Subject: Linear stage for our bench dispensing and inspection cells

Hello,

We build small automation cells and need a motorised linear stage, one axis with one moving table. We would take about 200 a year.

The stroke is 300 mm and the speed 500 mm/s, with 15 kg on the table and 0.3 g of acceleration. It must push 320 N continuously at the table's face, anywhere in the stroke. While moving, the payload's centre stays within 80 mm sideways of the table's middle. At rest, the full 15 kg may hang out to 220 mm. The stage is always mounted level. We expect 5,000 km of travel, and a return to a taught point within 0.05 mm from one direction.

The space is 720 mm long, 100 mm wide and 70 mm high, loose cables aside. The stage sits on a light frame, so please keep it under 5.5 kg.

It must take our standard servo: 200 W, 200 V, 0.64 N m rated, 1.9 N m peak, 3,000 rpm, with a 60 mm square flange, pilot 50 mm, four M5 on a 70 mm circle and a shaft 14 mm by 30 mm. The drive stands in our cabinet, with 24 V inputs and a safe stop. We need home and both end signals, adjustable from outside.

Our beds have M5 threads in pairs 40 mm apart, repeating every 60 mm. Tool plates bolt down with four M5 on 40 by 60 mm and locate on 4 mm dowels on 40 by 45 mm. A replacement stage must return to the same place on the bed.

The cells stand in a dry hall with paper dust; IP20 is enough. Greasing must be possible with the stage in the machine. If control is lost at full speed with 15 kg aboard, the stage must still be usable after it hits its end.

Regards,
Cell engineering

The designer's answer:

**What the payload asks of the axis**

Sideways, 15 kg at 80 mm gives 11.8 N m of roll in motion. At 220 mm it gives 32.4 N m at rest. The 320 N push acts at the table's face, 28 mm above the screw, and adds 9 N m of pitch. At peak torque the motor can press about 1,070 N into whatever blocks it.

**Turning 0.64 N m into 320 N**

A belt driven directly would need a pulley of 0.64 / 320 = 2 mm radius, so it would need a reducer. A ball screw needs none. At 3,000 rpm, a 10 mm lead gives exactly 500 mm/s. At 90 % efficiency it gives 2π × 0.9 × 0.64 / 0.010 = 361 N. A 5 mm lead halves the speed and a 20 mm lead halves the force.

The screw is 12 mm in diameter. With a 10 mm root and 442 mm between shoulders, it whirls at about 6,200 rpm even if both ends are taken as pinned. The nut is rated at 3.3 kN. With a load factor of 1.2 it lasts 10 km × (3,300 / 384)³ = 6,300 km at a constant 320 N.

A motor folded beside the 65 mm body would make it at least 125 mm wide, and one folded above or below would break the 70 mm height. In line, the stage is 645 mm long and fits. As it is always mounted level, the axis needs no brake.

**A guide that fits under the screw**

A standard size 15 guide, 24 mm high, would lift the screw by 10 mm and the motor's top from 62 to 72 mm. A narrow size 12 rail is low enough, but its rail is half as wide and carries about half the roll. I take the wide size 12: rail 24 by 8.5 mm, 14 mm high over its two blocks, which stand 54 mm apart.

At 66 N m of static roll each, the pair has a safety of 132 / 32.4 = 4.1 at rest. Each block's dynamic rating of 5.48 kN, at half the rail's width, gives the same 66 N m, so for 5,000 km they bear 132 × (50 / 5,000)^⅓ / 1.2 = 24 N m, or about 22 once the payload's weight is taken off. In pitch they bear about 48. Accelerating the offset payload at 0.3 g adds 44 N × 0.08 m = 3.5 N m of yaw. The use is 11.8 / 22 + (9 + 3.5) / 48 = 0.80. This leaves out the height of the payload's centre, which is not given and adds pitch. The remaining fifth allows 0.2 × 48 / 44 = 0.22 m above the screw, so the buyer must be asked for it. The ratings are catalogue values to confirm with the supplier.

**An open base with lids**

A closed tube would hide the guide seat from the cutter and the slider from the fitter. The base is therefore an open channel with a 7 mm floor, closed by two side covers. A 2 mm deep pocket gives the rail a shoulder, and eleven M5 screws hold it from below. Base, covers, end blocks, slider, table and sensor rail are aluminium. They weigh about 2 kg, and in steel they alone would add nearly 4 kg.

**Closing the slot without losing stroke**

Two bellows that fold to a sixth of their length would add about 120 mm and break the 720 mm limit. A stainless band, 26 by 0.15 mm, lies over the 18 mm slot instead, held down by magnet strips in the covers. It rises over two acetal shoes, passes under the table and is laid down again by acetal end caps. The free arch clears the table's roof by about 1 mm.

**Holding the screw and lining up the motor**

Two matched angular contact bearings, 8 × 22 × 7, take thrust both ways in the rear housing. A retainer clamps the outer rings, and a spacer and locknut the inner ones. The front bearing slides in its bore, so the screw can grow when warm.

The housing's bearing seat and spigot are cut in one set-up, as are both registers of the motor plate. The disc coupling takes the remaining error. It is rated at 3 N m against 1.9.

**Running into the ends**

The limits trip 1 mm past the stroke and the bumpers meet at 7 mm. Payload, slider and rotor act like 28.5 kg, or 3.6 J at full speed. Peak torque stops that in 3.4 mm, and a 4 ms delay adds 2 mm, so a working drive stops within the 6 mm available. The delay may not exceed 5 ms, which must be confirmed for the buyer's drive.

If control is lost, two urethane bumpers take the blow. Round ones of 10 mm would have about 690 N/mm a pair. At peak torque they would need 5.1 mm and have 5, so metal would touch with 0.3 J still left. The bumpers are therefore 12 mm in diameter, with two upright flats that keep them to the 10 mm of width free between nut and covers. Their section is 104 mm² instead of 79, which makes about 910 N/mm a pair. They give 2.8 mm when coasting, 3.2 mm at rated torque and 4.2 mm at peak torque. The guide blocks are then still on the rail and touch nothing.

The urethane may turn out a fifth softer at most, so its stiffness must be measured: over 5 mm the pair then takes ½ × 728 × 5² = 9.1 J, and the blow and the motor bring 3.6 J + 1,070 N × 5 mm = 9.0 J. The front block's screws must be shown to hold it against the blow of about 3.8 kN, and the coupling and the fixed bearings to bear the part that motor and rotor send through the screw, 3.8 kN less 15 kg × 97 m/s², or about 2.4 kN.

Friction under the front block cannot be trusted with that force. A cross tongue in a groove of the base carries it, and two M4 screws, 8 mm behind the block's front edge, resist the tipping. The blow acts 22 mm above the tongue and pulls each with 3,840 × 22 / 8 / 2 = 5.3 kN. Grade 8.8 has a proof load of only 5.1 kN, so they are to be grade 12.9, with 8.5 kN. The model names no grade yet. At the rear, two 4 mm dowels hold the housing.

**Signals, leads and grease**

Nothing that moves carries a cable. Three slotted photo sensors sit on a side rail, each on a mount that slides when one screw is loosened. A flag on the table passes through them. Their leads run inside the rail to one socket at the motor end.

One nipple on the nut's flange feeds the nut and, through drillings in the slider and a small bridge, both guide blocks. A hole in the front block lets a pointed nozzle reach it.

**Making 200 a year**

The base, covers and sensor rail have constant sections and are extruded in 6063, roughly 90 to 170 m of each a year. They are then sawn, with milling on the base and drilled holes on the others. The blocks, slider and table are milled from 6061, since 200 a year does not repay casting dies. Flat steel pieces are laser-cut, and the retainer, spacer and bumpers are turned, the bumpers then cut flat on two sides. Screw, guide, bearings, coupling, sensors and band are bought.

**Order of assembly, and service**

The rail and its blocks go onto the base first. Slider, nut, screw and rear housing are joined on the bench and lowered as one group. The front block then passes over the screw's end and drops its tongue into the groove. Its screws are tightened with the bumpers pressing the tongue against the groove's wall. Motor, covers, band, table and sensors follow.

To grease, run the slider to the front and take off the front cap, which has two screws. The coupling's clamp screws are reached under the window.

**Against the brief**

- Stroke 300 mm: met, 314 mm between the bumpers' contacts less 7 at each end.
- Speed 500 mm/s: met at the motor's rated speed, with no margin.
- Acceleration 0.3 g: met, 28.5 × 2.94 = 84 N against 361. With the 320 N push it takes 404 N, within the peak of 1,070.
- Push 320 N: to be tested. The calculated 361 N leaves 41 N for the drag of seals and wipers, which is not yet known.
- 15 kg at 220 mm at rest: met on catalogue values, safety 4.1. The rail's foot is estimated to start lifting at 48 N m, which is to be tested.
- 5,000 km: to be tested. By calculation the screw gives 6,300 km without drag, and 5,000 km if the slider's drag stays under 26 N. The guide is within its limit up to the payload height given above, but the fixed bearings' rating is still to be confirmed. They are greased for life and cannot be regreased.
- Return within 0.05 mm: to be tested.
- Size: met, 645 × 90.5 × 62 mm. The motor and its plate stand 2 mm above the table's face, so a long tool plate must not reach over them.
- Mass under 5.5 kg: met. The pieces add up to about 4.7 kg.
- Motor, bed and tool patterns: met. Tool screws may enter the table by no more than its 9 mm. Bolting down from above means taking off flag, sensor rail and covers; M4 screws from below avoid that, but need through holes in the bed, 46 mm apart.
- Same place on the bed: open until the buyer agrees to two 4 mm pins in the bed, for the base's reamed hole and slot 350 mm apart.
- Home and end signals: met, adjustable from outside. 24 V is the top of the sensors' range, so the supply must not run above it.
- IP20: to be tested. The band is meant to keep out paper dust, which the test must include, not liquid.
- Greasing in the machine: met, if the cell leaves room for a grease gun in front.
- Usable after a run-in: to be tested. With the payload centred, the bumpers suffice by calculation even at peak torque, where they use 4.2 of their 5 mm. A payload 80 mm off centre adds 15 × 90 × 0.08 = 108 N m of yaw to the guide when coasting. At peak torque it slows at (3,840 − 1,070) / 28.5 = 97 m/s², which makes 116 N m. The guide has yet to be shown to bear this, and the front block's screws, in grade 12.9, and the coupling to bear their parts of the blow. The fixed bearings' static rating is still to be confirmed.

design.py (build123d, millimetres) builds the pieces and their assembly, and ends with product, the parts list, where each made piece names the folder of its shop programs. Its other words: bodies: what moves as one, the first standing still; joins: how the copies of a body hold; joints: a tree, each at 0 in the pose drawn; stops: copies that meet at the end of a range; couples: gears, screws, belts and cables; cables: drawn only; order: each copy with the way it comes from, and how far; show: about six seconds of the product at work; stands: false if it is held, hung or bolted down; mounted: what a wall, door or bench holds; bends: pressed aside as the other moves; carries: the load of its use; yearly: how many are made in a year; spec: the ratings, loads, sizes and flows of such a product; drives: what moves each axis; tools: tool points with their payload; unit: two parts of one bought reducer or screw. Part 1 of 2:

FILE: design.py
"""Enclosed ball-screw linear stage with an in-line servo motor.

x runs across, toward the sensor rail; y along the stroke, toward the motor; z up from the mounting face.
"""
import math

from build123d import *


# ---------------------------------------------------------------- body and stations along it
WIDTH, HEIGHT, EDGE_R = 65, 50, 3
AXIS_Z = 32  # screw and motor
SEAT_Z = 19  # where front block and housing sit on the base
BASE_Y, BLOCK_END_Y, HOUSING_Y, PLATE_Y, MOTOR_Y = 2, 17, 449, 509, 525
SLIDER_Y = 390  # middle of the table at the motor end of the stroke
STROKE = 300
LIMIT_PAST, OVERTRAVEL = 1, 7  # past the stroke to the limits and to the bumpers: 6 between them, where 15 kg at full speed brakes in 5.4
HALF = WIDTH / 2
TOP, SEAT = HEIGHT - AXIS_Z, SEAT_Z - AXIS_Z  # measured from the screw's axis
LEAD_IN = 0.5  # chamfer on bores, spigots and pockets
FOOT_GAP = 0.3  # front cap and motor plate stay off the machine's table

# ---------------------------------------------------------------- metric screws
PITCH = {2: 0.4, 2.5: 0.45, 3: 0.5, 4: 0.7, 5: 0.8, 6: 1}
TAP_DRILL = {2: 1.6, 2.5: 2.05, 3: 2.5, 4: 3.3, 5: 4.2, 6: 5}
CLEARANCE = {2: 2.4, 2.5: 2.9, 3: 3.4, 4: 4.5, 5: 5.5}
COUNTERBORE = {2.5: 5, 3: 6, 4: 7.5, 5: 10}
RUN_OUT = 2  # pitches drilled past the thread of a blind hole
CAP_HEAD = {2.5: (4.5, 2), 3: (5.5, 2.5), 4: (7, 3), 5: (8.5, 4)}  # ISO 4762: head, key
BUTTON_HEAD = {2.5: (4.7, 1.4, 1.5), 3: (5.7, 1.65, 2), 5: (9.5, 2.75, 3)}  # ISO 7380: head, height, key
SUNK_HEAD, SUNK_KEY = 6.72, 2  # ISO 10642 M3

# ---------------------------------------------------------------- base
BASE_L = PLATE_Y - BASE_Y - 0.5
FLOOR_T, CHANNEL_X = 7, 21.5
WELL_Y, WELL_R = (20, 446), 10.5  # between the end seats the channel is opened out to the upstands
LEDGE_Z = 19.5  # the covers stand on it
UPSTAND_T, UPSTAND_Z = 5, 30  # behind the covers
COVER_T = 2
BOLT_X, BOLT_Y, BOLT_PITCH, BOLT_PAIRS = 20, 53, 60, 7  # for M5 ISO 7380 from above, with flag, sensor rail and side covers off
FOOT_X = 23  # or, midway between these, M4 from below, which may stand in 6 to 16
BOLT_SINK = 3  # for these heads and those of the rail's screws
DATUM_D, DATUM_DEEP, DATUM_X, DATUM_Y, DATUM_SPAN, DATUM_SLOT = 4, 5, -28, 70, 350, 6  # an H7 hole and a slot for the machine's pins
HOLD_X, HOLD_Y = 25.5, (10, 456)  # screws from above through front block and housing
HOLD_BORE, HOLD_SEAT_Z, HOLD_THREAD = 8.5, 34, 11.1  # the screws end above those of the sensor rail
UNDER_X, UNDER_Y, UNDER_SINK, UNDER_THREAD = 27.5, 490, 7, 9.5  # screws from below into the housing
DOWEL_D, DOWEL_L, DOWEL_X, DOWEL_Y, DOWEL_SUNK = 4, 12, 27, 473, 7  # locate the housing
DOWEL_PRESS, DOWEL_PLAY, DOWEL_SLOT = 0.03, 0.02, 5  # the housing takes one in a hole and one in a slot
HOUSING_GAP = 0.5  # the upstands end short of the housing, which only its dowels locate
REGISTER_W, REGISTER_L, REGISTER_DEEP, REGISTER_R = 60, 3.4, 2.3, 1.6  # a cross groove for the front block's tongue; its front wall takes the bumpers' thrust
MILL_R = 5.5  # corners of the pockets in the base

# ---------------------------------------------------------------- guide: wide miniature profile rail 12 with two blocks
RAIL_L, RAIL_W, RAIL_H, RAIL_WAIST, RAIL_PITCH, RAIL_HOLES = 430, 24, 8.5, 22, 40, 11  # tapped M5 through
RAIL_Y, RAIL_Z, RAIL_ROOM = 248, 5, 1.5
GUIDE_H, GUIDE_GAP, GUIDE_W, GUIDE_L, GUIDE_STEEL = 14, 3, 40, 44.5, 30.9
GUIDE_ALONG, GUIDE_ACROSS, GUIDE_THREAD = 15, 28, 3.5
GUIDE_PORT_D, GUIDE_PORT_DOWN, GUIDE_PORT_DEEP = 2, 3, 3  # a grease port in each end leads to the balls
GUIDE_AT = (-18.5, 35.5)  # from the table's middle

# ---------------------------------------------------------------- side covers, magnets, strip
COVER_GAP = 0.4
COVER_L = HOUSING_Y - BLOCK_END_Y - 2 * COVER_GAP
COVER_Y = (HOUSING_Y + BLOCK_END_Y) / 2
COVER_SCREW_SPAN, COVER_SCREW_Z, COVER_HOLE = 420, 25.5, 3.6
SLOT_X, LIP_W, LIP_T = 9, 5, 2.8
MAGNET_X, MAGNET_W, MAGNET_H, GROOVE_W, GROOVE_DEEP = 11.4, 2.5, 1.5, 2.8, 1.6
STRIP_W, STRIP_Y = 26, (5, 468)
STRIP_T = 0.15
HUMP_H, HUMP_R, HUMP_ANGLE, HUMP_FOOT_R = 6.7, 160, 9.5, 150  # its free arch over the shoes, bent to 125 MPa; tension lowers it
CLAMP_SCREW_X, CLAMP_SCREW_Y, CLAMP_THREAD = 9, (12.5, 463.5), 7.5
STRIP_SLOT = 6  # for setting the tension
NOSE_W, FRONT_CLAMP_L, FRONT_CLAMP_T = 40, 16.5, 2.5
WINDOW_W, REAR_CLAMP_Y, REAR_CLAMP_T = 34, (456, 468), 1.2

# ---------------------------------------------------------------- front block and cap
BLOCK_L = BLOCK_END_Y - BASE_Y
TONGUE_W, TONGUE_L, TONGUE_H, TONGUE_R = REGISTER_W - 1, 3, 2, 1.4  # across, under the rear edge; the play at its ends lets the block find the screw's line
TONGUE_Y = BLOCK_L - TONGUE_L
NOSE_PROUD, NOSE_RAMP_Z, NOSE_EDGE_R = 3, (12, 22), 1.5
NOSE_Z = HEIGHT + STRIP_T + FRONT_CLAMP_T
CAP_SCREW_X, CAP_SCREW_Z = 26, 22
GUN_HOLE = 8  # behind the cap: a grease gun reaches the nipple through it, with the slider at the front

# ---------------------------------------------------------------- ball screw 12 x 10 and its bearings
SCREW_D, SCREW_LEAD = 12, 10
THREAD_Y = (12, 454)  # shoulder to shoulder
JOURNAL_D, JOURNAL_L, LOCK_THREAD_L = 8, 26, 7
STUB_D, STUB_L = 6, 12
TAIL_D, TAIL_L, CLIP_GROOVE_D, CLIP_GROOVE_W, CLIP_T = 6, 8.5, 5.7, 0.8, 0.7  # DIN 471 6 x 0.7
NUT_D, NUT_L, NUT_FLANGE_D, NUT_FLANGE_T, NUT_FLATS, NUT_PCD, NUT_ANGLE = 24, 29, 40, 8, 26, 32, 30  # compact flanged nut, two circuits
FIXED_D, FIXED_W, FIXED_RING, FIXED_SHOULDER = 22, 7, 12.5, 18  # 708 A 2RZ, a sealed pair back to back
FLOAT_D, FLOAT_W, FLOAT_RING = 17, 6, 9.2  # 606 ZZ, slipped on between shoulder and circlip
SPACER_D, SPACER_BORE, SPACER_L = 12, 8.03, 6
LOCKNUT_FLATS, LOCKNUT_L = 13, 6
RETAINER_D, RETAINER_T, RETAINER_NOSE_D, RETAINER_NOSE_L, RETAINER_PCD, RETAINER_ANGLE = 33.5, 4, 21.9, 1.8, 28, 30  # the rim stays 0.8 off the housing, so the nose clamps the narrowest pair too
COUPLING_D, COUPLING_L, COUPLING_HUB, COUPLING_RING, COUPLING_SCREW_R, COUPLING_SCREW_SEAT = 31.8, 29.5, 11, 3, 11, 4
COUPLING_TURN = 35  # its clamp screws face the window
RETAINER_Y = THREAD_Y[1] + 2 * FIXED_W
COUPLING_Y = THREAD_Y[1] + JOURNAL_L + 0.5

# ---------------------------------------------------------------- housing, window, motor plate
HOUSING_L = PLATE_Y - HOUSING_Y
KEEL_W, KEEL_H, KEEL_Y, KEEL_RELIEF = 42, 8, 465, 0.5  # ahead of the keel, rail and rear guide block pass under the housing
CHAMBER_D, CHAMBER_Y = 34, 469
RETAINER_SINK = 4
SPIGOT_D, SPIGOT_PLAY, SPIGOT_L = 38, 0.03, 2.5
OPENING_W, OPENING_Y, OPENING_Z, OPENING_R = 21, 472, 44, 3.5
WINDOW_Y, WINDOW_T, WINDOW_R = (468.3, 508.7), 2, 1
WINDOW_SCREW_X, WINDOW_SCREW_Y, WINDOW_THREAD = 13.8, (473, 504), 4.8
PLATE_T = MOTOR_Y - PLATE_Y
PLATE_SCREW_X, PLATE_SCREW_Z, PLATE_SINK, PLATE_THREAD = 27.5, 9, 3.5, 8.5
PIN_D, PIN_L, PIN_X, PIN_SUNK, PIN_HOLE = 3, 10, -28.5, 5, 3.1  # clocks the plate

# ---------------------------------------------------------------- servo motor: 60 flange, pilot 50, four M5 on 70, shaft 14 x 30
MOTOR_W, MOTOR_FLAT, MOTOR_FLANGE_T, STATOR_END, MOTOR_L = 60, 38, 8, 92, 117
ENCODER_W, ENCODER_FLAT = 57, 35
SEAM_W, SEAM_DEEP, STATOR_EDGE, HOOD_R = 0.8, 0.5, 0.8, 1.5
ENCODER_SCREW_OUT, ENCODER_SCREW_SINK, ENCODER_THREAD = 15.5, 2, 7
PILOT_D, PILOT_L, PILOT_PLAY, PILOT_DEEP, MOTOR_PCD, SHAFT_D, SHAFT_L = 50, 3, 0.02, 4, 70, 14, 30
POWER_HOOD = (41, 26, 78, 95)  # out from the axis, height, from, to
ENCODER_HOOD = (42, 34, 96, 116)
GLAND_X, GLAND_Z, GLAND_L, MOTOR_LEAD_D = -35.5, 6, 4, 5.5
ROTOR_D, ROTOR_SPAN, ROTOR_END = 30, (22, 72), 104
PLUG_L, POWER_PLUG_W, ENCODER_PLUG_W = 24, 10, 14
POWER_PLUG_AT, ENCODER_PLUG_AT = (-57, 490), (-42, 490)

# ---------------------------------------------------------------- slider: heights from the screw's axis, lengths from the table's middle
SLIDER_W, SLIDER_SPAN, SLIDER_TOP = 37, (-49, 47), 14
SLIDER_SEAT = RAIL_Z + GUIDE_H - AXIS_Z
SHOULDER_W, SHOULDER_H = 4, 1.5  # the blocks' reference edge
NUT_BORE_DEEP, NUT_THREAD = NUT_L - NUT_FLANGE_T + 0.3, 9.2
NUT_BORE = NUT_D + 0.3  # the nut finds the screw's line before it is tightened
TUNNEL_D, GUIDE_SCREW_SEAT = 14, 9
NECK_W, WING_W, WING_L, WING_R, WING_PLAY = 16, 50, 35, 4, 0.06
WING_UNDER, WING_WEB, WING_TOP, WAY_W = 19, 23, 24.5, 29
EAR_X, EAR_L, EAR_Z, EAR_R = 29.6, 10, 2, 8.5  # four ears carry the bumpers
BUMPER_D, BUMPER_FLATS, BUMPER_L, BUMPER_X, BUMPER_Z = 12, 10, 17, 24.5, 8.5  # 98 Shore A, 910 N/mm a pair: the 3.6 J of a full-speed run-in squeeze them 2.8
BUMPER_GIVE = 5  # 11 J; then the slider meets the housing, or the nut's screws the front block, and the guide stays clear
BUMPER_MOUTH, BUMPER_NECK = 7.4, 2.5
BARB_D, BARB_W, BARB_LAND, BARB_TIP, BARB_ROOM = 8.2, 1.5, 0.5, 7, 0.5  # the foot's barb catches in a groove
SHOE_L, SHOE_H, SHOE_CREST, SHOE_R, SHOE_ANGLE = 24, 9.5, 4.6, 30, 17
SHOE_SCREW_Y, SHOE_SCREW_SEAT = 24, 3
TABLE_W, TABLE_L, TABLE_T, TABLE_EDGE = 64, 80, 9, 0.5
TABLE_Z = AXIS_Z + WING_UNDER  # its underside
TABLE_POCKET, POCKET_R = WING_TOP - WING_UNDER, 3.5
WAY_DEEP = 7  # the roof stands 1.1 over the strip's arch
ROW_X, TABLE_SCREW_Y, TOOL_PIN_Y, TOOL_HOLE_Y = 20, 13, 22.5, 30
TOOL_PIN_D, TOOL_PIN_DEEP = 4, 5  # H7, for the tool's dowels
END_W, END_L, END_H, END_R, END_EDGE, END_NOSE = 63, 18, 8, 2, 1.5, 3.5
SCOOP_W, SCOOP_FROM, SCOOP_DEEP = 32, 2, 4
PAD_W, PAD_DROP, PAD_FROM, PAD_END, PAD_RISE, PAD_R = 36, 0.2, 10.5, 13, 2.2, 20  # bends the strip down to 0.65 over the covers; the magnets do the rest
PAD_RELIEF = 0.8  # the nose passes over the rear clamp in an overrun
END_SCREW_X, END_SCREW_Z, END_SCREW_SINK, END_THREAD = 26.5, 4, 7, 6

# ---------------------------------------------------------------- grease: one nipple on the nut's flange feeds the nut and, through slider and bridge, both guide blocks
NIPPLE_X, NIPPLE_THREAD, NIPPLE_FLATS, NIPPLE_H = -16, 4.5, 7, 3
FEED_D, BRANCH_D = 2.5, 1.5  # through the flange into the slider; in the bridge
THROTTLE_D, THROTTLE_Y = 0.8, -1.5  # to the nut's balls: so fine that the nut takes only about half
SEAL_BORE, SEAL_CORD, SEAL_SEAT_D, SEAL_SEAT_DEEP = 3, 1, 5.2, 0.8
LINK_X, LINK_Y, LINK_PLUG = -17.5, -35, 4  # down from the feed to the gallery
GALLERY_X, GALLERY_Z, GALLERY_PLUG = -19.7, -6, 6  # along, outside the guide screws
PLUG_SUNK = 0.5  # set screws close the mouths of both
PLUG_THREAD = {size: PLUG_SUNK + size + RUN_OUT * PITCH[size] for size in (LINK_PLUG, GALLERY_PLUG)}
BRIDGE_Y = sum(GUIDE_AT) / 2
BRIDGE_W, BRIDGE_L, BRIDGE_H = 39.6, 9, 5
BRIDGE_SCREW_X, BRIDGE_SCREW_Y, BRIDGE_THREAD = 15, 1.7, 6
CANAL_W, CANAL_DEEP, CANAL_X, CANAL_Y = 2.5, 1.2, -17.7, -2  # in the bridge's top; the slider's sole closes it, with flange sealant
TUBE_BORE, TUBE_L, TUBE_SUNK, TUBE_PRESS = 1.2, 5.5, 3, 0.05

# ---------------------------------------------------------------- sensors, their rail, flag
DUCT_W, DUCT_H, DUCT_WALL, DUCT_FLOOR, DUCT_Y, DUCT_Z = 16, 17, 1.5, 2, (3, 465), 2
DUCT_X = HALF + DUCT_W / 2
DUCT_MOUTH, DUCT_LIP, DUCT_TRACK, DUCT_LEDGE = 10.6, 1, 3.4, 1.2
DUCT_SCREW_Y, DUCT_SCREW_Z, DUCT_ACCESS, DUCT_THREAD = (11, 457), 7.5, 6.5, 5.3
SENSOR_W, SENSOR_SLOT, SENSOR_TOWER, SENSOR_H, SENSOR_BODY_L, SENSOR_BODY_H = 13.6, 5, 6, 12, 14, 4.5
SENSOR_TAB_L, SENSOR_TAB_T, SENSOR_SCREW_X, SENSOR_SCREW_Y = 10.8, 2, 3.5, 7.3
TERMINAL_W, TERMINAL_L, TERMINAL_H, TERMINAL_Z = 11, 5, 3.5, 0.25
MOUNT_TAIL = 31
MOUNT_T, MOUNT_SCREW_Y = 2.5, -25.5  # a flush screw in the tail clamps the rail's lips between mount and nut
NOTCH_W, NOTCH_PAST = 6, 2.5  # open to one side, so that the lead slips in with its plugs on
MOUNT_NUT_W, MOUNT_NUT_L, MOUNT_NUT_T = 12.4, 10, 3
SENSOR_Z = DUCT_Z + DUCT_H + MOUNT_T
SOCKET_W, SOCKET_H, SOCKET_L, SOCKET_X, SOCKET_SCREW_Y = 9.8, 8, 18, 1.5, 4
SENSOR_LEAD_D, SENSOR_LEAD_Z = 2.4, 8
FLAG_T, FLAG_R, FLAG_W, FLAG_HEAD_W, FLAG_HEAD_Z = 1.2, 1, 8, 18, (53, 59.5)
FLAG_ARM_Z, FLAG_TIP_Z, FLAG_SCREW_Y, FLAG_SCREW_Z, FLAG_THREAD = 50.3, 27.5, 5.5, 56.3, 4.7
LIMIT_OUT, HOME_Y = LIMIT_PAST + FLAG_W / 2, 373
SENSORS = ((SLIDER_Y - STROKE - LIMIT_OUT, 0), (HOME_Y, 0), (SLIDER_Y + LIMIT_OUT, 180))  # beam and turn: front limit, home, rear limit

UP, DOWN, FRONT, REAR, RIGHT, LEFT = (0, 0, 1), (0, 0, -1), (0, -1, 0), (0, 1, 0), (1, 0, 0), (-1, 0, 0)
ON = (Align.CENTER, Align.CENTER, Align.MIN)
UNDER = (Align.CENTER, Align.CENTER, Align.MAX)


# ================================================================ helpers
def both(corners):
    """The right half of a section, bottom to top, completed by its mirror image."""
    return corners + [(-u, v, r) for u, v, r in reversed(corners)]


def rectangle(u0, u1, v0, v1, radius=0):
    return [(u0, v0, radius), (u1, v0, radius), (u1, v1, radius), (u0, v1, radius)]


def outline(corners, plane=Plane.XY):
    """A sketch through corners (u, v, radius)."""
    with BuildSketch(plane) as sketch:
        Polygon(*[corner[:2] for corner in corners], align=None)
        for u, v, radius in corners:
            if radius:
                fillet(sketch.vertices().sort_by_distance((u, v, 0))[0], radius)
    return sketch.sketch


def across(y=0):
    """The plane of a cross-section at y; its sketch is in x and z."""
    return Plane.XZ.offset(-y)


def turned(profile):
    """A solid of revolution about z through (radius, z)."""
    with BuildPart() as solid:
        revolve(outline([(r, z, 0) for r, z in profile], Plane.XZ), Axis.Z)
    return solid.part


def facing(way, *points):
    """Places at the points, with z pointing that way, out of the work."""
    return [Plane(origin=point, z_dir=way).location for point in points]


def mirrored(x, y, z):
    return [(x, y, z), (-x, y, z)]


def four(x, y, z):
    """Four points about the y axis."""
    return mirrored(x, y, z) + mirrored(x, y, -z)


def on_circle(diameter, angle, y=0):
    return four(diameter / 2 * math.cos(math.radians(angle)), y, diameter / 2 * math.sin(math.radians(angle)))


def hole(diameter, deep, lead_in=0):
    Cylinder(diameter / 2, deep, align=UNDER, mode=Mode.SUBTRACT)
    if lead_in:
        Cone(diameter / 2, diameter / 2 + lead_in, lead_in, align=UNDER, mode=Mode.SUBTRACT)


def tapped(size, deep):
    """A blind thread with its drilled run-out."""
    hole(size, deep)
    hole(TAP_DRILL[size], deep + RUN_OUT * PITCH[size])


def reamed(diameter, deep):
    """A blind H7 hole with room for the reamer's lead."""
    hole(diameter, deep)
    hole(round(diameter - 0.2, 1), deep + 0.8)


def counterbored(size, sink, deep):
    hole(COUNTERBORE[size], sink)
    hole(CLEARANCE[size], deep)


def countersunk(deep):
    hole(CLEARANCE[3], deep, (SUNK_HEAD - CLEARANCE[3]) / 2)


def bumper_pocket():
    hole(BUMPER_MOUTH, BUMPER_NECK + BARB_W + BARB_ROOM, LEAD_IN)
    with Locations((0, 0, -BUMPER_NECK)):
        hole(BARB_D, BARB_W)


def plugged(size, deep):
    """A drilling whose mouth a set screw, as long as it is thick, closes."""
    hole(size, PLUG_THREAD[size])
    hole(TAP_DRILL[size], deep)
    with Locations((0, 0, -deep)):
        Cone(0, TAP_DRILL[size] / 2, 0.18 * TAP_DRILL[size], align=UNDER, mode=Mode.SUBTRACT)  # the drill's point


def hexagon(flats, z=0):
    with BuildSketch(Plane.XY.offset(z)) as sketch:
        RegularPolygon(flats / 2, 6, major_radius=False)
    return sketch.sketch


# ================================================================ hole patterns that two pieces share
RAIL_SCREW_Y = [RAIL_Y + (k - (RAIL_HOLES - 1) / 2) * RAIL_PITCH for k in range(RAIL_HOLES)]
COVER_SCREW_Y = (COVER_Y - COVER_SCREW_SPAN / 2, COVER_Y + COVER_SCREW_SPAN / 2)
GUIDE_SCREWS = [(x * GUIDE_ACROSS / 2, at + y * GUIDE_ALONG / 2) for x in (-1, 1) for at in GUIDE_AT for y in (-1, 1)]
TABLE_SCREWS = [(x, y) for x in (-ROW_X, ROW_X) for y in (-TABLE_SCREW_Y, TABLE_SCREW_Y)]
WINDOW_SCREWS = [(x, y) for x in (-WINDOW_SCREW_X, WINDOW_SCREW_X) for y in WINDOW_SCREW_Y]
NUT_FACE = SLIDER_SPAN[0] - NUT_FLANGE_T
EAR_Y = (SLIDER_SPAN[0], SLIDER_SPAN[1] + BUMPER_GIVE - BUMPER_L)  # the faces that the bumpers stand on
BUMPERS = [place for way, y in zip((FRONT, REAR), EAR_Y) for place in facing(way, *mirrored(BUMPER_X, y, BUMPER_Z))]


# ================================================================ base and covers
def base_section(stock=0):
    """The extruded section; stock is what the die leaves under the mounting face."""
    wall = HALF - COVER_T
    return both([
        (HALF, -stock, 0), (HALF, LEDGE_Z, 1), (wall, LEDGE_Z, 0), (wall, UPSTAND_Z, 0.5),
        (wall - UPSTAND_T, UPSTAND_Z, 1), (wall - UPSTAND_T, LEDGE_Z + 4, 2), (CHANNEL_X, LEDGE_Z, 1), (CHANNEL_X, FLOOR_T, 2)])


RAIL_POCKET = rectangle(-RAIL_W / 2, RAIL_W / 2 + RAIL_ROOM, RAIL_Y - BASE_Y - RAIL_L / 2 - 6, RAIL_Y - BASE_Y + RAIL_L / 2 + 6, MILL_R)
FRONT_SEAT_L = TONGUE_Y + REGISTER_L
REAR_SEAT_FROM = HOUSING_Y - HOUSING_GAP - BASE_Y
REGISTER = rectangle(-REGISTER_W / 2, REGISTER_W / 2, TONGUE_Y, FRONT_SEAT_L, REGISTER_R)
WELL_X = HALF - COVER_T - UPSTAND_T
WELL = rectangle(-WELL_X, WELL_X, WELL_Y[0] - BASE_Y, WELL_Y[1] - BASE_Y, WELL_R)
BOLTS = [(x, BOLT_Y - BASE_Y + k * BOLT_PITCH) for x in (-BOLT_X, BOLT_X) for k in range(BOLT_PAIRS)]
FEET = [(x, BOLT_Y - BASE_Y + (k + 0.5) * BOLT_PITCH) for x in (-FOOT_X, FOOT_X) for k in range(BOLT_PAIRS - 1)]


def make_base():
    """Origin: middle of the mounting face's front edge."""
    with BuildPart() as base:
        extrude(outline(base_section(), across()), BASE_L, dir=REAR)
        for start, end in ((0, FRONT_SEAT_L), (REAR_SEAT_FROM, BASE_L)):  # seats of front block and housing
            extrude(outline(rectangle(-HALF, HALF, start, end), Plane.XY.offset(SEAT_Z)), UPSTAND_Z, dir=UP, mode=Mode.SUBTRACT)
        extrude(outline(REGISTER, Plane.XY.offset(SEAT_Z - REGISTER_DEEP)), UPSTAND_Z, dir=UP, mode=Mode.SUBTRACT)
        extrude(outline(WELL, Plane.XY.offset(FLOOR_T)), UPSTAND_Z, dir=UP, mode=Mode.SUBTRACT)
        extrude(outline(RAIL_POCKET, Plane.XY.offset(RAIL_Z)), FLOOR_T, dir=UP, mode=Mode.SUBTRACT)  # its left wall is the rail's shoulder
        with Locations(*facing(DOWN, *[(0, y - BASE_Y, 0) for y in RAIL_SCREW_Y])):
            counterbored(5, BOLT_SINK, RAIL_Z)
        with Locations(*[(x, y, FLOOR_T) for x, y in BOLTS]):
            counterbored(5, BOLT_SINK, FLOOR_T)
        with Locations(*[(x, y, FLOOR_T) for x, y in FEET]):
            hole(4, FLOOR_T)
        with Locations(*[point for y in HOLD_Y for point in mirrored(HOLD_X, y - BASE_Y, SEAT_Z)]):
            tapped(4, HOLD_THREAD)
        with Locations(*mirrored(DOWEL_X, DOWEL_Y - BASE_Y, SEAT_Z)):
            reamed(DOWEL_D - DOWEL_PRESS, DOWEL_SUNK)
        with Locations(*facing(DOWN, *mirrored(UNDER_X, UNDER_Y - BASE_Y, 0))):
            counterbored(4, UNDER_SINK, SEAT_Z)
        with Locations(*facing(DOWN, (DATUM_X, DATUM_Y + DATUM_SPAN - BASE_Y, 0))):
            reamed(DATUM_D, DATUM_DEEP)
        with BuildSketch():
            with Locations((DATUM_X, DATUM_Y - BASE_Y)):
                SlotOverall(DATUM_SLOT, DATUM_D, rotation=90)
        extrude(amount=DATUM_DEEP, mode=Mode.SUBTRACT)
        for side in (1, -1):  # the sensor rail fits on either side
            with Locations(*facing((side, 0, 0), *[(side * (HALF - COVER_T), y - BASE_Y, COVER_SCREW_Z) for y in COVER_SCREW_Y])):
                hole(3, UPSTAND_T + 1)
            with Locations(*facing((side, 0, 0), *[(side * HALF, y - BASE_Y, DUCT_SCREW_Z) for y in DUCT_SCREW_Y])):
                tapped(3, DUCT_THREAD)
    return base.part


COVER_SECTION = [
    (HALF - COVER_T, LEDGE_Z, 0.4), (HALF, LEDGE_Z, 0.5), (HALF, HEIGHT, EDGE_R),
    (MAGNET_X + GROOVE_W / 2, HEIGHT, 0), (MAGNET_X + GROOVE_W / 2, HEIGHT - GROOVE_DEEP, 0),
    (MAGNET_X - GROOVE_W / 2, HEIGHT - GROOVE_DEEP, 0), (MAGNET_X - GROOVE_W / 2, HEIGHT, 0),
    (SLOT_X, HEIGHT, 0.4), (SLOT_X, HEIGHT - LIP_T, 0.4), (SLOT_X + LIP_W, HEIGHT - LIP_T, 0.5),
    (SLOT_X + LIP_W + 1, HEIGHT - COVER_T, 0.5), (HALF - COVER_T, HEIGHT - COVER_T, EDGE_R - COVER_T)]


def make_side_cover():
    """Origin: on the mounting face, midway between the two covers and their ends."""
    with BuildPart() as cover:
        extrude(outline(COVER_SECTION, across()), COVER_L / 2, both=True)
        with Locations(*facing(RIGHT, *[(HALF, y - COVER_Y, COVER_SCREW_Z) for y in COVER_SCREW_Y])):
            hole(COVER_HOLE, COVER_T)
    return cover.part


def make_magnet_strip():
    with BuildPart() as magnet:
        Box(MAGNET_W, COVER_L - 1, MAGNET_H, align=ON)
    return magnet.part


def strip_face(up):
    """The strip's underside (up = 0) or top (up = its thickness) along y, as corners."""
    angle = math.radians(HUMP_ANGLE)
    apex = HUMP_H - HUMP_R + (HUMP_R + up) / math.cos(angle)
    foot = (apex - up) / math.tan(angle)
    return [(STRIP_Y[0] - SLIDER_Y, up, 0), (-foot, up, HUMP_FOOT_R - up), (0, apex, HUMP_R + up), (foot, up, HUMP_FOOT_R - up), (STRIP_Y[1] - SLIDER_Y, up, 0)]


def make_dust_strip():
    """Origin: on its underside, below the middle of the hump that the slider carries along."""
    with BuildPart() as strip:
        extrude(outline(strip_face(0) + strip_face(STRIP_T)[::-1], Plane.YZ), STRIP_W / 2, both=True)
        with Locations(*mirrored(CLAMP_SCREW_X, CLAMP_SCREW_Y[1] - SLIDER_Y, STRIP_T)):
            hole(CLEARANCE[3], STRIP_T)
        with BuildSketch():
            with Locations(*mirrored(CLAMP_SCREW_X, CLAMP_SCREW_Y[0] - SLIDER_Y, 0)):
                SlotOverall(STRIP_SLOT, CLEARANCE[3], rotation=90)
        extrude(amount=STRIP_T, mode=Mode.SUBTRACT)
    return strip.part


FRONT_CLAMP = rectangle(-NOSE_W / 2, NOSE_W / 2, BASE_Y + 0.5 - CLAMP_SCREW_Y[0], BASE_Y + FRONT_CLAMP_L - CLAMP_SCREW_Y[0], 1)
REAR_CLAMP = rectangle(-WINDOW_W / 2, WINDOW_W / 2, *[y - CLAMP_SCREW_Y[1] for y in REAR_CLAMP_Y], 1)


def make_front_clamp():
    """Origin: on its underside, between its screws."""
    with BuildPart() as clamp:
        extrude(outline(FRONT_CLAMP), FRONT_CLAMP_T, dir=UP)
        with Locations(*mirrored(CLAMP_SCREW_X, 0, FRONT_CLAMP_T)):
            countersunk(FRONT_CLAMP_T)
    return clamp.part


def make_rear_clamp():
    with BuildPart() as clamp:
        extrude(outline(REAR_CLAMP), REAR_CLAMP_T, dir=UP)
        with Locations(*mirrored(CLAMP_SCREW_X, 0, REAR_CLAMP_T)):
            hole(CLEARANCE[3], REAR_CLAMP_T)
    return clamp.part


# ================================================================ front end
BLOCK_SIDE = [(HALF, SEAT, 0), (HALF, TOP, EDGE_R)]
TONGUE = rectangle(-TONGUE_W / 2, TONGUE_W / 2, TONGUE_Y, BLOCK_L, TONGUE_R)


def block_section(keel_w, keel_h):
    """The body's section above the base, with a keel that hangs in the channel."""
    return both([(keel_w / 2 - LEAD_IN, SEAT - keel_h, 0), (keel_w / 2, SEAT - keel_h + LEAD_IN, 0), (keel_w / 2, SEAT, 0), *BLOCK_SIDE])


def make_front_block():
    """Origin: on the screw's axis, in the front face."""
    with BuildPart() as block:
        extrude(outline(both(BLOCK_SIDE), across()), BLOCK_L, dir=REAR)
        extrude(outline(TONGUE, Plane.XY.offset(SEAT)), TONGUE_H, dir=DOWN)
        chamfer(block.edges().group_by(Axis.Z)[0], LEAD_IN)
        for way, y in ((FRONT, 0), (REAR, BLOCK_L)):
            with Locations(*facing(way, (0, y, 0))):
                hole(FLOAT_D, BLOCK_L, LEAD_IN)  # H7: the outer ring is free to slide
        with Locations(*facing(FRONT, (NIPPLE_X, 0, 0))):
            hole(GUN_HOLE, BLOCK_L, LEAD_IN)
        with Locations(*mirrored(HOLD_X, HOLD_Y[0] - BASE_Y, TOP)):
            hole(HOLD_BORE, HEIGHT - HOLD_SEAT_Z)
            hole(CLEARANCE[4], HEIGHT - SEAT_Z)
        with Locations(*mirrored(CLAMP_SCREW_X, CLAMP_SCREW_Y[0] - BASE_Y, TOP)):
            tapped(3, CLAMP_THREAD)
        with Locations(*facing(FRONT, *mirrored(CAP_SCREW_X, 0, CAP_SCREW_Z - AXIS_Z))):
            hole(2.5, HOLD_Y[0] - BASE_Y)
    return block.part


CAP_OUTLINE = both([(HALF, FOOT_GAP, 0.5), (HALF, HEIGHT, EDGE_R), (NOSE_W / 2, HEIGHT, 1.6), (NOSE_W / 2, NOSE_Z, 1)])


def make_front_cap():
    """Origin: on the mounting face, below the middle of the front face."""
    nose = [(0, NOSE_RAMP_Z[0], 0), (BASE_Y, NOSE_RAMP_Z[0], 0), (BASE_Y, NOSE_Z, 0), (-NOSE_PROUD, NOSE_Z, NOSE_EDGE_R), (-NOSE_PROUD, NOSE_RAMP_Z[1], 0)]
    with BuildPart() as cap:
        extrude(outline(rectangle(0, BASE_Y, 0, NOSE_Z), Plane.YZ), HALF, both=True)
        extrude(outline(nose, Plane.YZ), NOSE_W / 2, both=True)
        extrude(outline(CAP_OUTLINE, across()), NOSE_PROUD + BASE_Y, both=True, mode=Mode.INTERSECT)
        with Locations(*facing(FRONT, *mirrored(CAP_SCREW_X, 0, CAP_SCREW_Z))):
            hole(CLEARANCE[2.5], BASE_Y)
    return cap.part


# ================================================================ motor end
OPENING = rectangle(-OPENING_W / 2, OPENING_W / 2, OPENING_Y - HOUSING_Y, HOUSING_L + SPIGOT_L + 2 * OPENING_R, OPENING_R)
KEEL_FROM = KEEL_Y - HOUSING_Y
RELIEF = rectangle(-KEEL_W / 2, KEEL_W / 2, -MILL_R - 1, KEEL_FROM, MILL_R)
DOWEL_HOLE, DOWEL_DEEP = DOWEL_D + DOWEL_PLAY, DOWEL_L - DOWEL_SUNK + 1


def make_housing():
    """Holds the fixed bearings and the coupling. Origin: on the screw's axis, in the front face."""
    end, floor = HOUSING_L + SPIGOT_L, CHAMBER_Y - HOUSING_Y
    spigot = (SPIGOT_D - SPIGOT_PLAY) / 2
    with BuildPart() as housing:
        extrude(outline(block_section(KEEL_W, KEEL_H), across()), HOUSING_L, dir=REAR)
        extrude(outline(rectangle(-HALF, HALF, 0, KEEL_FROM), Plane.XY.offset(SEAT)), KEEL_H, dir=DOWN, mode=Mode.SUBTRACT)
        extrude(outline(RELIEF, Plane.XY.offset(SEAT)), KEEL_RELIEF, dir=UP, mode=Mode.SUBTRACT)
        with Locations(*facing(REAR, (0, HOUSING_L, 0))):
            add(turned([(0, 0), (spigot, 0), (spigot, SPIGOT_L - LEAD_IN), (spigot - LEAD_IN, SPIGOT_L), (0, SPIGOT_L)]))
        with Locations(*facing(REAR, (0, end, 0))):
            hole(CHAMBER_D, end - floor)
        with Locations(*facing(REAR, (0, floor, 0))):
            hole(FIXED_D, CHAMBER_Y - THREAD_Y[1], LEAD_IN)  # H7
            hole(FIXED_SHOULDER, floor)
        extrude(outline(OPENING, Plane.XY.offset(OPENING_Z - AXIS_Z)), TOP, dir=UP, mode=Mode.SUBTRACT)
        with Locations(*facing(FRONT, *on_circle(RETAINER_PCD, RETAINER_ANGLE))):
            counterbored(3, RETAINER_SINK, floor)
        with Locations(*mirrored(HOLD_X, HOLD_Y[1] - HOUSING_Y, TOP)):
            hole(HOLD_BORE, HEIGHT - HOLD_SEAT_Z)
            hole(CLEARANCE[4], HEIGHT - SEAT_Z)
        with Locations(*mirrored(CLAMP_SCREW_X, CLAMP_SCREW_Y[1] - HOUSING_Y, TOP)):
            tapped(3, CLAMP_THREAD)
        with Locations(*[(x, y - HOUSING_Y, TOP) for x, y in WINDOW_SCREWS]):
            tapped(2.5, WINDOW_THREAD)
        with Locations(*facing(DOWN, *mirrored(UNDER_X, UNDER_Y - HOUSING_Y, SEAT))):
            tapped(4, UNDER_THREAD)
        with Locations(*facing(DOWN, (DOWEL_X, DOWEL_Y - HOUSING_Y, SEAT))):
            reamed(DOWEL_HOLE, DOWEL_DEEP)
        with BuildSketch(Plane.XY.offset(SEAT)):
            with Locations((-DOWEL_X, DOWEL_Y - HOUSING_Y)):
                SlotOverall(DOWEL_SLOT, DOWEL_HOLE + DOWEL_PLAY)
        extrude(amount=DOWEL_DEEP, mode=Mode.SUBTRACT)
        with Locations(*facing(REAR, *four(PLATE_SCREW_X, HOUSING_L, PLATE_SCREW_Z))):
            tapped(3, PLATE_THREAD)
        with Locations(*facing(REAR, (PIN_X, HOUSING_L, 0))):
            reamed(PIN_D - DOWEL_PRESS, PIN_SUNK)
    return housing.part


WINDOW = rectangle(-WINDOW_W / 2, WINDOW_W / 2, 0, WINDOW_Y[1] - WINDOW_Y[0], WINDOW_R)


def make_window():
    with BuildPart() as window:
        extrude(outline(WINDOW), WINDOW_T, dir=UP)
        with Locations(*[(x, y - WINDOW_Y[0], WINDOW_T) for x, y in WINDOW_SCREWS]):
            hole(CLEARANCE[2.5], WINDOW_T)
    return window.part


PLATE_OUTLINE = both([(HALF, FOOT_GAP - AXIS_Z, 0.5), (HALF, TOP - 2.5, 2), (MOTOR_W / 2, TOP, 3.5), (MOTOR_W / 2, MOTOR_W / 2, 2)])


def make_motor_plate():
    """Origin: on the screw's axis, in the face that meets the housing."""
    with BuildPart() as plate:
        extrude(outline(PLATE_OUTLINE, across()), PLATE_T, dir=REAR)
        with Locations(*facing(FRONT, (0, 0, 0))):
            hole(SPIGOT_D, PLATE_T, LEAD_IN)  # H7
        with Locations(*facing(REAR, (0, PLATE_T, 0))):
            hole(PILOT_D, PILOT_DEEP, LEAD_IN)  # H7, for the pilot of a 60 mm servo flange
        with Locations(*facing(REAR, *on_circle(MOTOR_PCD, 45, PLATE_T))):
            hole(5, PLATE_T)
        with Locations(*facing(REAR, *four(PLATE_SCREW_X, PLATE_T, PLATE_SCREW_Z))):
            counterbored(3, PLATE_SINK, PLATE_T)
        with Locations(*facing(REAR, (PIN_X, PLATE_T, 0))):
            hole(PIN_HOLE, PLATE_T)
    return plate.part


def make_retainer():
    """Its nose presses the outer rings. Origin: on the axis, in the nose's face."""
    bore, nose, rim, end = FIXED_SHOULDER / 2, RETAINER_NOSE_D / 2, RETAINER_D / 2, RETAINER_NOSE_L + RETAINER_T
    with BuildPart() as retainer:
        add(turned([(bore, 0), (nose - 0.3, 0), (nose, 0.3), (nose, RETAINER_NOSE_L), (rim, RETAINER_NOSE_L), (rim, end), (bore, end)]))
        with Locations(*[(x, z, end) for x, _, z in on_circle(RETAINER_PCD, RETAINER_ANGLE)]):
            hole(3, RETAINER_T)
    return retainer.part


def make_spacer():
    with BuildPart() as spacer:
        Cylinder(SPACER_D / 2, SPACER_L, align=ON)
        with Locations((0, 0, SPACER_L)):
            hole(SPACER_BORE, SPACER_L, 0.3)
    return spacer.part


# ================================================================ slider
WINGS = rectangle(-WING_W / 2, WING_W / 2, -WING_L / 2, WING_L / 2, WING_R)
SHOULDER_X = GUIDE_W / 2 + SHOULDER_W
FEED_DEEP, LINK_DEEP = LINK_Y + 1 - SLIDER_SPAN[0], SLIDER_TOP - GALLERY_Z
GALLERY_DEEP, DROP_DEEP = BRIDGE_Y + CANAL_Y + 1 - SLIDER_SPAN[0], GALLERY_Z - SLIDER_SEAT
BRIDGE_SCREWS = [(x, BRIDGE_SCREW_Y) for x in (-BRIDGE_SCREW_X, BRIDGE_SCREW_X)]


def ears(rear):
    """The slider's plan at the height of its ears, as far back as rear; their inner flanks slope at 45 degrees."""
    def flank(way, x):
        first, second = EAR_Y[0] + EAR_L, EAR_Y[1] - EAR_L
        return [(way * EAR_X, EAR_Y[0], 0), (way * EAR_X, first, 0), (way * x, first + EAR_X - x, EAR_R),
                (way * x, second - EAR_X + x, EAR_R), (way * EAR_X, second, 0), (way * EAR_X, rear, 0)]
    return flank(1, SLIDER_W / 2) + flank(-1, SHOULDER_X)[::-1]


def make_slider():
    """Sits on the guide blocks and holds the nut; its neck passes the slot, its wings carry the table. Origin: on the screw's axis, under the table's middle."""
    front, rear = SLIDER_SPAN
    side = SLIDER_W / 2
    with BuildPart() as slider:
        extrude(outline(rectangle(-side, side, SLIDER_SEAT, SLIDER_TOP), across(front)), rear - front, dir=REAR)
        extrude(outline(rectangle(-SHOULDER_X, -side, *EAR_Y), Plane.XY.offset(SLIDER_SEAT)), SLIDER_TOP - SLIDER_SEAT, dir=UP)
        extrude(outline(rectangle(-SHOULDER_X, -GUIDE_W / 2, *EAR_Y), Plane.XY.offset(SLIDER_SEAT)), SHOULDER_H, dir=DOWN)
        extrude(outline(ears(EAR_Y[1]), Plane.XY.offset(EAR_Z)), SLIDER_TOP - EAR_Z, dir=UP)
        with Locations((0, 0, SLIDER_TOP)):
            Box(NECK_W, WING_L, WING_UNDER - SLIDER_TOP, align=ON)
        extrude(outline(WINGS, Plane.XY.offset(WING_UNDER)), WING_TOP - WING_UNDER, dir=UP)
        chamfer(slider.edges().group_by(Axis.Z)[-1], LEAD_IN)
        with Locations((0, 0, WING_WEB)):
            Box(WAY_W, WING_L, WING_TOP, align=ON, mode=Mode.SUBTRACT)  # the strip's way
        with Locations(*facing(FRONT, (0, front, 0))):
            hole(NUT_BORE, NUT_BORE_DEEP, LEAD_IN)
            hole(TUNNEL_D, rear - front)
        with Locations(*facing(FRONT, *on_circle(NUT_PCD, NUT_ANGLE, front))):
            tapped(4, NUT_THREAD)
        with Locations(*[(x, y, WING_TOP) for x, y in GUIDE_SCREWS]):
            counterbored(3, WING_TOP - GUIDE_SCREW_SEAT, WING_TOP - SLIDER_SEAT)
        with Locations(*[(x, y, WING_TOP) for x, y in TABLE_SCREWS]):
            hole(3, WING_TOP - WING_UNDER)
        with Locations((0, -SHOE_SCREW_Y, SLIDER_TOP), (0, SHOE_SCREW_Y, SLIDER_TOP)):
            hole(3, SLIDER_TOP)
        with Locations(*BUMPERS):
            bumper_pocket()
        with Locations(*facing(FRONT, (NIPPLE_X, front, 0))):  # grease comes in from the nut's flange
            hole(SEAL_SEAT_D, SEAL_SEAT_DEEP)
            hole(FEED_D, FEED_DEEP)
        with Locations((LINK_X, LINK_Y, SLIDER_TOP)):
            plugged(LINK_PLUG, LINK_DEEP)
        with Locations(*facing(FRONT, (GALLERY_X, front, GALLERY_Z))):
            plugged(GALLERY_PLUG, GALLERY_DEEP)
        with Locations(*facing(DOWN, (CANAL_X, BRIDGE_Y + CANAL_Y, SLIDER_SEAT))):  # and goes out into the bridge
            hole(CANAL_W, DROP_DEEP)
        with Locations(*facing(DOWN, *[(x, BRIDGE_Y + y, SLIDER_SEAT) for x, y in BRIDGE_SCREWS])):
            tapped(2.5, BRIDGE_THREAD)
    return slider.part


def make_bumper():
    """Origin: in the shoulder that bears on the ear."""
    body, neck, barb, foot = BUMPER_D / 2, BUMPER_MOUTH / 2, BARB_D / 2, BUMPER_NECK + BARB_W
    with BuildPart() as bumper:
        add(turned([(0, -foot), (BARB_TIP / 2, -foot), (barb, -BUMPER_NECK - BARB_LAND), (barb, -BUMPER_NECK), (neck, -BUMPER_NECK), (neck, 0),
                    (body, 0), (body, BUMPER_L), (0, BUMPER_L)]))
        Box(2 * BUMPER_D, BUMPER_FLATS, 3 * BUMPER_L, mode=Mode.INTERSECT)  # the flats stand upright, toward nut and cover
    return bumper.part


BRIDGE = rectangle(-BRIDGE_W / 2, BRIDGE_W / 2, -BRIDGE_L / 2, BRIDGE_L / 2, 1)
CANAL = [(CANAL_X, CANAL_Y), (0, CANAL_Y), (0, 0)]


def make_grease_bridge():
    """Hangs between the guide blocks and leads the grease into their ports. Origin: middle of its top."""
    with BuildPart() as bridge:
        extrude(outline(BRIDGE), BRIDGE_H, dir=DOWN)
        with BuildSketch():
            for start, end in zip(CANAL, CANAL[1:]):
                SlotCenterPoint((Vector(start) + Vector(end)) / 2, end, CANAL_W)
        extrude(amount=-CANAL_DEEP, mode=Mode.SUBTRACT)
        hole(BRANCH_D, GUIDE_PORT_DOWN)
        for way in (FRONT, REAR):
            with Locations(*facing(way, (0, way[1] * BRIDGE_L / 2, -GUIDE_PORT_DOWN))):
                hole(GUIDE_PORT_D - TUBE_PRESS, TUBE_SUNK)
                hole(BRANCH_D, BRIDGE_L)
        with Locations(*BRIDGE_SCREWS):
            hole(CLEARANCE[2.5], BRIDGE_H)
    return bridge.part


SHOE_SIDE = [(0, 0, 0), (SHOE_L, 0, 0), (SHOE_L, SHOE_H - (SHOE_L - SHOE_CREST) * math.tan(math.radians(SHOE_ANGLE)), 1), (SHOE_CREST, SHOE_H, SHOE_R), (0, SHOE_H, 0)]


def make_strip_shoe():
    """Lifts the strip over the wings. Origin: middle of the lower edge that butts against the neck."""
    with BuildPart() as shoe:
        extrude(outline(SHOE_SIDE, Plane.YZ), NECK_W / 2, both=True)
        with Locations((0, SHOE_SCREW_Y - WING_L / 2, SHOE_H)):
            counterbored(3, SHOE_H - SHOE_SCREW_SEAT, SHOE_H)
    return shoe.part


TABLE_OUTLINE = rectangle(-TABLE_W / 2, TABLE_W / 2, -TABLE_L / 2, TABLE_L / 2, 1)
WING_POCKET = rectangle(-(WING_W + WING_PLAY) / 2, (WING_W + WING_PLAY) / 2, -(WING_L + WING_PLAY) / 2, (WING_L + WING_PLAY) / 2, POCKET_R)


def make_table():
    """Origin: middle of its underside."""
    with BuildPart() as table:
        extrude(outline(TABLE_OUTLINE), TABLE_T, dir=UP)
        chamfer(table.edges().group_by(Axis.Z)[-1], TABLE_EDGE)
        extrude(outline(WING_POCKET), TABLE_POCKET, dir=UP, mode=Mode.SUBTRACT)
        Box(WAY_W, TABLE_L, WAY_DEEP, align=ON, mode=Mode.SUBTRACT)
        with Locations((0, 0, TABLE_T)):
            with GridLocations(2 * ROW_X, 2 * TABLE_SCREW_Y, 2, 2):
                countersunk(TABLE_T)
            with GridLocations(2 * ROW_X, 2 * TOOL_PIN_Y, 2, 2):
                reamed(TOOL_PIN_D, TOOL_PIN_DEEP)
            with GridLocations(2 * ROW_X, 2 * TOOL_HOLE_Y, 2, 2):
                hole(5, TABLE_T)  # M5, for the tool, whose screws go in no deeper than the table
        for end in (1, -1):
            with Locations(*facing((0, end, 0), *mirrored(END_SCREW_X, end * TABLE_L / 2, END_SCREW_Z))):
                tapped(2.5, END_THREAD)
        with Locations(*facing(RIGHT, *[(TABLE_W / 2, y, FLAG_SCREW_Z - TABLE_Z) for y in (-FLAG_SCREW_Y, FLAG_SCREW_Y)])):
            tapped(2.5, FLAG_THREAD)
    return table.part


END_OUTLINE = both([(END_W / 2, 0, 0), (END_W / 2, END_L, END_R)])


def make_end_cap():
    """Closes the table's end and lays the strip down. Origin: middle of the lower edge that meets the table."""
    pad = [(0, PAD_RISE, 0), (PAD_FROM, -PAD_DROP, PAD_R), (PAD_END, -PAD_DROP, 0), (PAD_END, PAD_RELIEF, 0), (END_L, PAD_RELIEF, 0), (END_L, PAD_RISE, 0)]
    scoop = [(SCOOP_FROM, END_H, 0), (END_L, END_H - SCOOP_DEEP, 0), (END_L, END_H, 0)]
    nose = [(END_L - END_NOSE, END_H, 0), (END_L, END_H - END_NOSE, 0), (END_L, END_H, 0)]
    with BuildPart() as cap:
        extrude(outline(END_OUTLINE), END_H, dir=UP)
        chamfer(cap.edges().group_by(Axis.Z)[-1].filter_by(lambda edge: edge.center().Y > 0.1), END_EDGE)
        extrude(outline(rectangle(-PAD_W / 2, PAD_W / 2, 0, END_L)), PAD_RISE, dir=UP, mode=Mode.SUBTRACT)
        extrude(outline(pad, Plane.YZ), PAD_W / 2, both=True)
        extrude(outline(nose, Plane.YZ), END_W / 2, both=True, mode=Mode.SUBTRACT)
        extrude(outline(scoop, Plane.YZ), SCOOP_W / 2, both=True, mode=Mode.SUBTRACT)
        with Locations(*facing(REAR, *mirrored(END_SCREW_X, END_L, END_SCREW_Z))):
            counterbored(2.5, END_SCREW_SINK, END_L)
    return cap.part


# ================================================================ sensor rail, mounts and flag
def duct_section():
    outer, inner, mouth = DUCT_W / 2, DUCT_W / 2 - DUCT_WALL, DUCT_MOUTH / 2
    lip, ledge = DUCT_H - DUCT_LIP, DUCT_H - DUCT_LIP - DUCT_TRACK
    return both([(outer, 0, 0.5), (outer, DUCT_H, 0.5), (mouth, DUCT_H, 0.4), (mouth, lip, 0), (inner, lip, 0), (inner, ledge, 0),
                 (mouth, ledge, 0.4), (mouth, ledge - DUCT_LEDGE, 0.4), (inner, ledge - DUCT_LEDGE, 0.4), (inner, DUCT_FLOOR, 0)])


DUCT_L = DUCT_Y[1] - DUCT_Y[0]


def make_sensor_rail():
    """A track for the mounts above a duct for the leads. Origin: middle of the front end's lower edge."""
    with BuildPart() as rail:
        extrude(outline(duct_section(), across()), DUCT_L, dir=REAR)
        with Locations(*facing(RIGHT, *[(DUCT_W / 2, y - DUCT_Y[0], DUCT_SCREW_Z - DUCT_Z) for y in DUCT_SCREW_Y])):
            hole(DUCT_ACCESS, DUCT_WALL)
            hole(CLEARANCE[3], DUCT_W)
        with Locations((SOCKET_X, DUCT_L - SOCKET_L + SOCKET_SCREW_Y, DUCT_FLOOR)):
            hole(2, DUCT_FLOOR)
    return rail.part


NOTCH_Y = -SENSOR_BODY_L - NOTCH_W

MOUNT_OUTLINE = [
    *rectangle(-SENSOR_W / 2, SENSOR_W / 2, -MOUNT_TAIL, SENSOR_TAB_L, 1), (-SENSOR_W / 2, -SENSOR_BODY_L, 1),
    (NOTCH_PAST, -SENSOR_BODY_L, 2), (NOTCH_PAST, NOTCH_Y, 2), (-SENSOR_W / 2, NOTCH_Y, 1)]
MOUNT_NUT = rectangle(-MOUNT_NUT_W / 2, MOUNT_NUT_W / 2, -MOUNT_NUT_L / 2, MOUNT_NUT_L / 2, 1)


def make_sensor_mount():
    """Lies on the rail's lips and carries the whole sensor, whose screws' tips key it in the mouth. Origin: on its top, below the beam."""
    with BuildPart() as mount:
        extrude(outline(MOUNT_OUTLINE), MOUNT_T, dir=DOWN)
        with Locations(*mirrored(SENSOR_SCREW_X, SENSOR_SCREW_Y, 0)):
            hole(3, MOUNT_T)
        with Locations((0, MOUNT_SCREW_Y, 0)):
            countersunk(MOUNT_T)
    return mount.part


def make_mount_nut():
    """Slides under the lips, which it clamps against the mount. Origin: middle of its underside."""
    with BuildPart() as nut:
        extrude(outline(MOUNT_NUT), MOUNT_NUT_T, dir=UP)
        with Locations((0, 0, MOUNT_NUT_T)):
            hole(3, MOUNT_NUT_T)
    return nut.part


FLAG_REACH = DUCT_X + FLAG_T / 2 - TABLE_W / 2  # to the blade's outer face


def make_flag():
    """Origin: on the table's side face, at the height of the mounting face."""
    top, neck, outer = FLAG_ARM_Z + FLAG_T, FLAG_HEAD_Z[0], FLAG_R + FLAG_T
    side = [(0, neck, 0), (0, FLAG_ARM_Z, outer), (FLAG_REACH - FLAG_T, FLAG_ARM_Z, FLAG_R), (FLAG_REACH - FLAG_T, FLAG_TIP_Z, 0),
            (FLAG_REACH, FLAG_TIP_Z, 0), (FLAG_REACH, top, outer), (FLAG_T, top, FLAG_R), (FLAG_T, neck, 0)]
    with BuildPart() as flag:
        extrude(outline(side, across()), FLAG_W / 2, both=True)
        extrude(outline(rectangle(-FLAG_HEAD_W / 2, FLAG_HEAD_W / 2, *FLAG_HEAD_Z, 1), Plane.YZ), FLAG_T, dir=RIGHT)
        with Locations(*facing(RIGHT, *[(FLAG_T, y, FLAG_SCREW_Z) for y in (-FLAG_SCREW_Y, FLAG_SCREW_Y)])):
            hole(CLEARANCE[2.5], FLAG_T)
    return flag.part


# ================================================================ bought: guide, screw, bearings, coupling
def rail_section(play=0):
    w, n, h = RAIL_W / 2 + play, RAIL_WAIST / 2 + play, RAIL_H
    return both([(w, -play, 0), (w, 0.45 * h, 0), (n, 0.58 * h, 0), (n, 0.68 * h, 0), (w, 0.8 * h, 0), (w, 0.95 * h + play, 0), (w - 0.5, h + play, 0)])


def make_guide_rail():
    with BuildPart() as rail:
        extrude(outline(rail_section(), across()), RAIL_L / 2, both=True)
        with Locations(*[(0, y - RAIL_Y, RAIL_H) for y in RAIL_SCREW_Y]):
            hole(5, RAIL_H)
    return rail.part


def make_guide_block():
    with BuildPart() as block:
        with Locations((0, 0, GUIDE_GAP)):
            Box(GUIDE_W, GUIDE_STEEL, GUIDE_H - GUIDE_GAP, align=ON)
            chamfer(block.edges().filter_by(Axis.Y).group_by(Axis.Z)[-1], 0.3)
            Box(GUIDE_W - 1, GUIDE_L, GUIDE_H - GUIDE_GAP - 0.6, align=ON)  # return caps and seals
        extrude(outline(rail_section(0.15), across()), GUIDE_L, both=True, mode=Mode.SUBTRACT)
        with Locations((0, 0, GUIDE_H)), GridLocations(GUIDE_ACROSS, GUIDE_ALONG, 2, 2):
            hole(3, GUIDE_THREAD)
        for way in (FRONT, REAR):
            with Locations(*facing(way, (0, way[1] * GUIDE_L / 2, GUIDE_H - GUIDE_PORT_DOWN))):
                hole(GUIDE_PORT_D, GUIDE_PORT_DEEP)
    return block.part


THREAD_L = THREAD_Y[1] - THREAD_Y[0]


def make_ball_screw():
    """Along z, from the floating bearing's shoulder toward the motor."""
    r, tail, groove, journal, stub = SCREW_D / 2, TAIL_D / 2, CLIP_GROOVE_D / 2, JOURNAL_D / 2, STUB_D / 2
    step, end, relief = THREAD_L + JOURNAL_L, THREAD_L + JOURNAL_L + STUB_L, THREAD_L + JOURNAL_L - LOCK_THREAD_L
    with BuildPart() as screw:
        add(turned([
            (0, -TAIL_L), (tail - 0.5, -TAIL_L), (tail, 0.5 - TAIL_L), (tail, -FLOAT_W - CLIP_GROOVE_W), (groove, -FLOAT_W - CLIP_GROOVE_W),
            (groove, -FLOAT_W), (tail, -FLOAT_W), (tail, 0), (FLOAT_RING / 2 - 0.2, 0), (r, 1.6), (r, THREAD_L - 0.5), (r - 0.5, THREAD_L), (journal, THREAD_L),
            (journal, relief - 1.5), (journal - 0.7, relief - 1.5), (journal - 0.7, relief), (journal, relief), (journal, step - 0.5), (journal - 0.5, step),
            (stub, step), (stub, end - 0.5), (stub - 0.5, end), (0, end)]))
    return screw.part


def make_ball_nut():
    """Along y; origin in the flange's seating face."""
    with BuildPart() as nut:
        with Locations(*facing(FRONT, (0, 0, 0))):
            Cylinder(NUT_FLANGE_D / 2, NUT_FLANGE_T, align=ON)
        Box(NUT_FLANGE_D, 2 * NUT_FLANGE_T, NUT_FLATS, mode=Mode.INTERSECT)
        with Locations(*facing(REAR, (0, 0, 0))):
            Cylinder(NUT_D / 2, NUT_L - NUT_FLANGE_T, align=ON)
        chamfer(nut.edges().sort_by(Axis.Y)[-1], 0.8)
        for way, y in ((FRONT, -NUT_FLANGE_T), (REAR, NUT_L - NUT_FLANGE_T)):
            with Locations(*facing(way, (0, y, 0))):
                hole(SCREW_D, NUT_L)
                hole(SCREW_D + 6, 1)  # wiper
        with Locations(*facing(REAR, *on_circle(NUT_PCD, NUT_ANGLE))):
            hole(CLEARANCE[4], NUT_FLANGE_T)
        with Locations(*facing(FRONT, (NIPPLE_X, -NUT_FLANGE_T, 0))):  # the oil hole runs through the flange, with a branch to the balls
            hole(5, NIPPLE_THREAD + 1)
            hole(FEED_D, NUT_FLANGE_T)
        with Locations(*facing(LEFT, (NIPPLE_X, THROTTLE_Y, 0))):
            hole(THROTTLE_D, -NIPPLE_X)
    return nut.part


def make_inner_ring(bore, outside, width):
    with BuildPart() as ring:
        Cylinder(outside / 2, width, align=ON)
        with Locations((0, 0, width)):
            hole(bore, width)
    return ring.part


def make_outer_ring(inside, outside, width):
    """With its balls and shields as one."""
    inner, outer = inside / 2 + 0.05, outside / 2
    land = outer - 0.4 * (outer - inner)
    with BuildPart() as ring:
        add(turned([(inner, 0.3), (land, 0.3), (land, 0), (outer - 0.3, 0), (outer, 0.3), (outer, width - 0.3), (outer - 0.3, width),
                    (land, width), (land, width - 0.3), (inner, width - 0.3)]))
    return ring.part
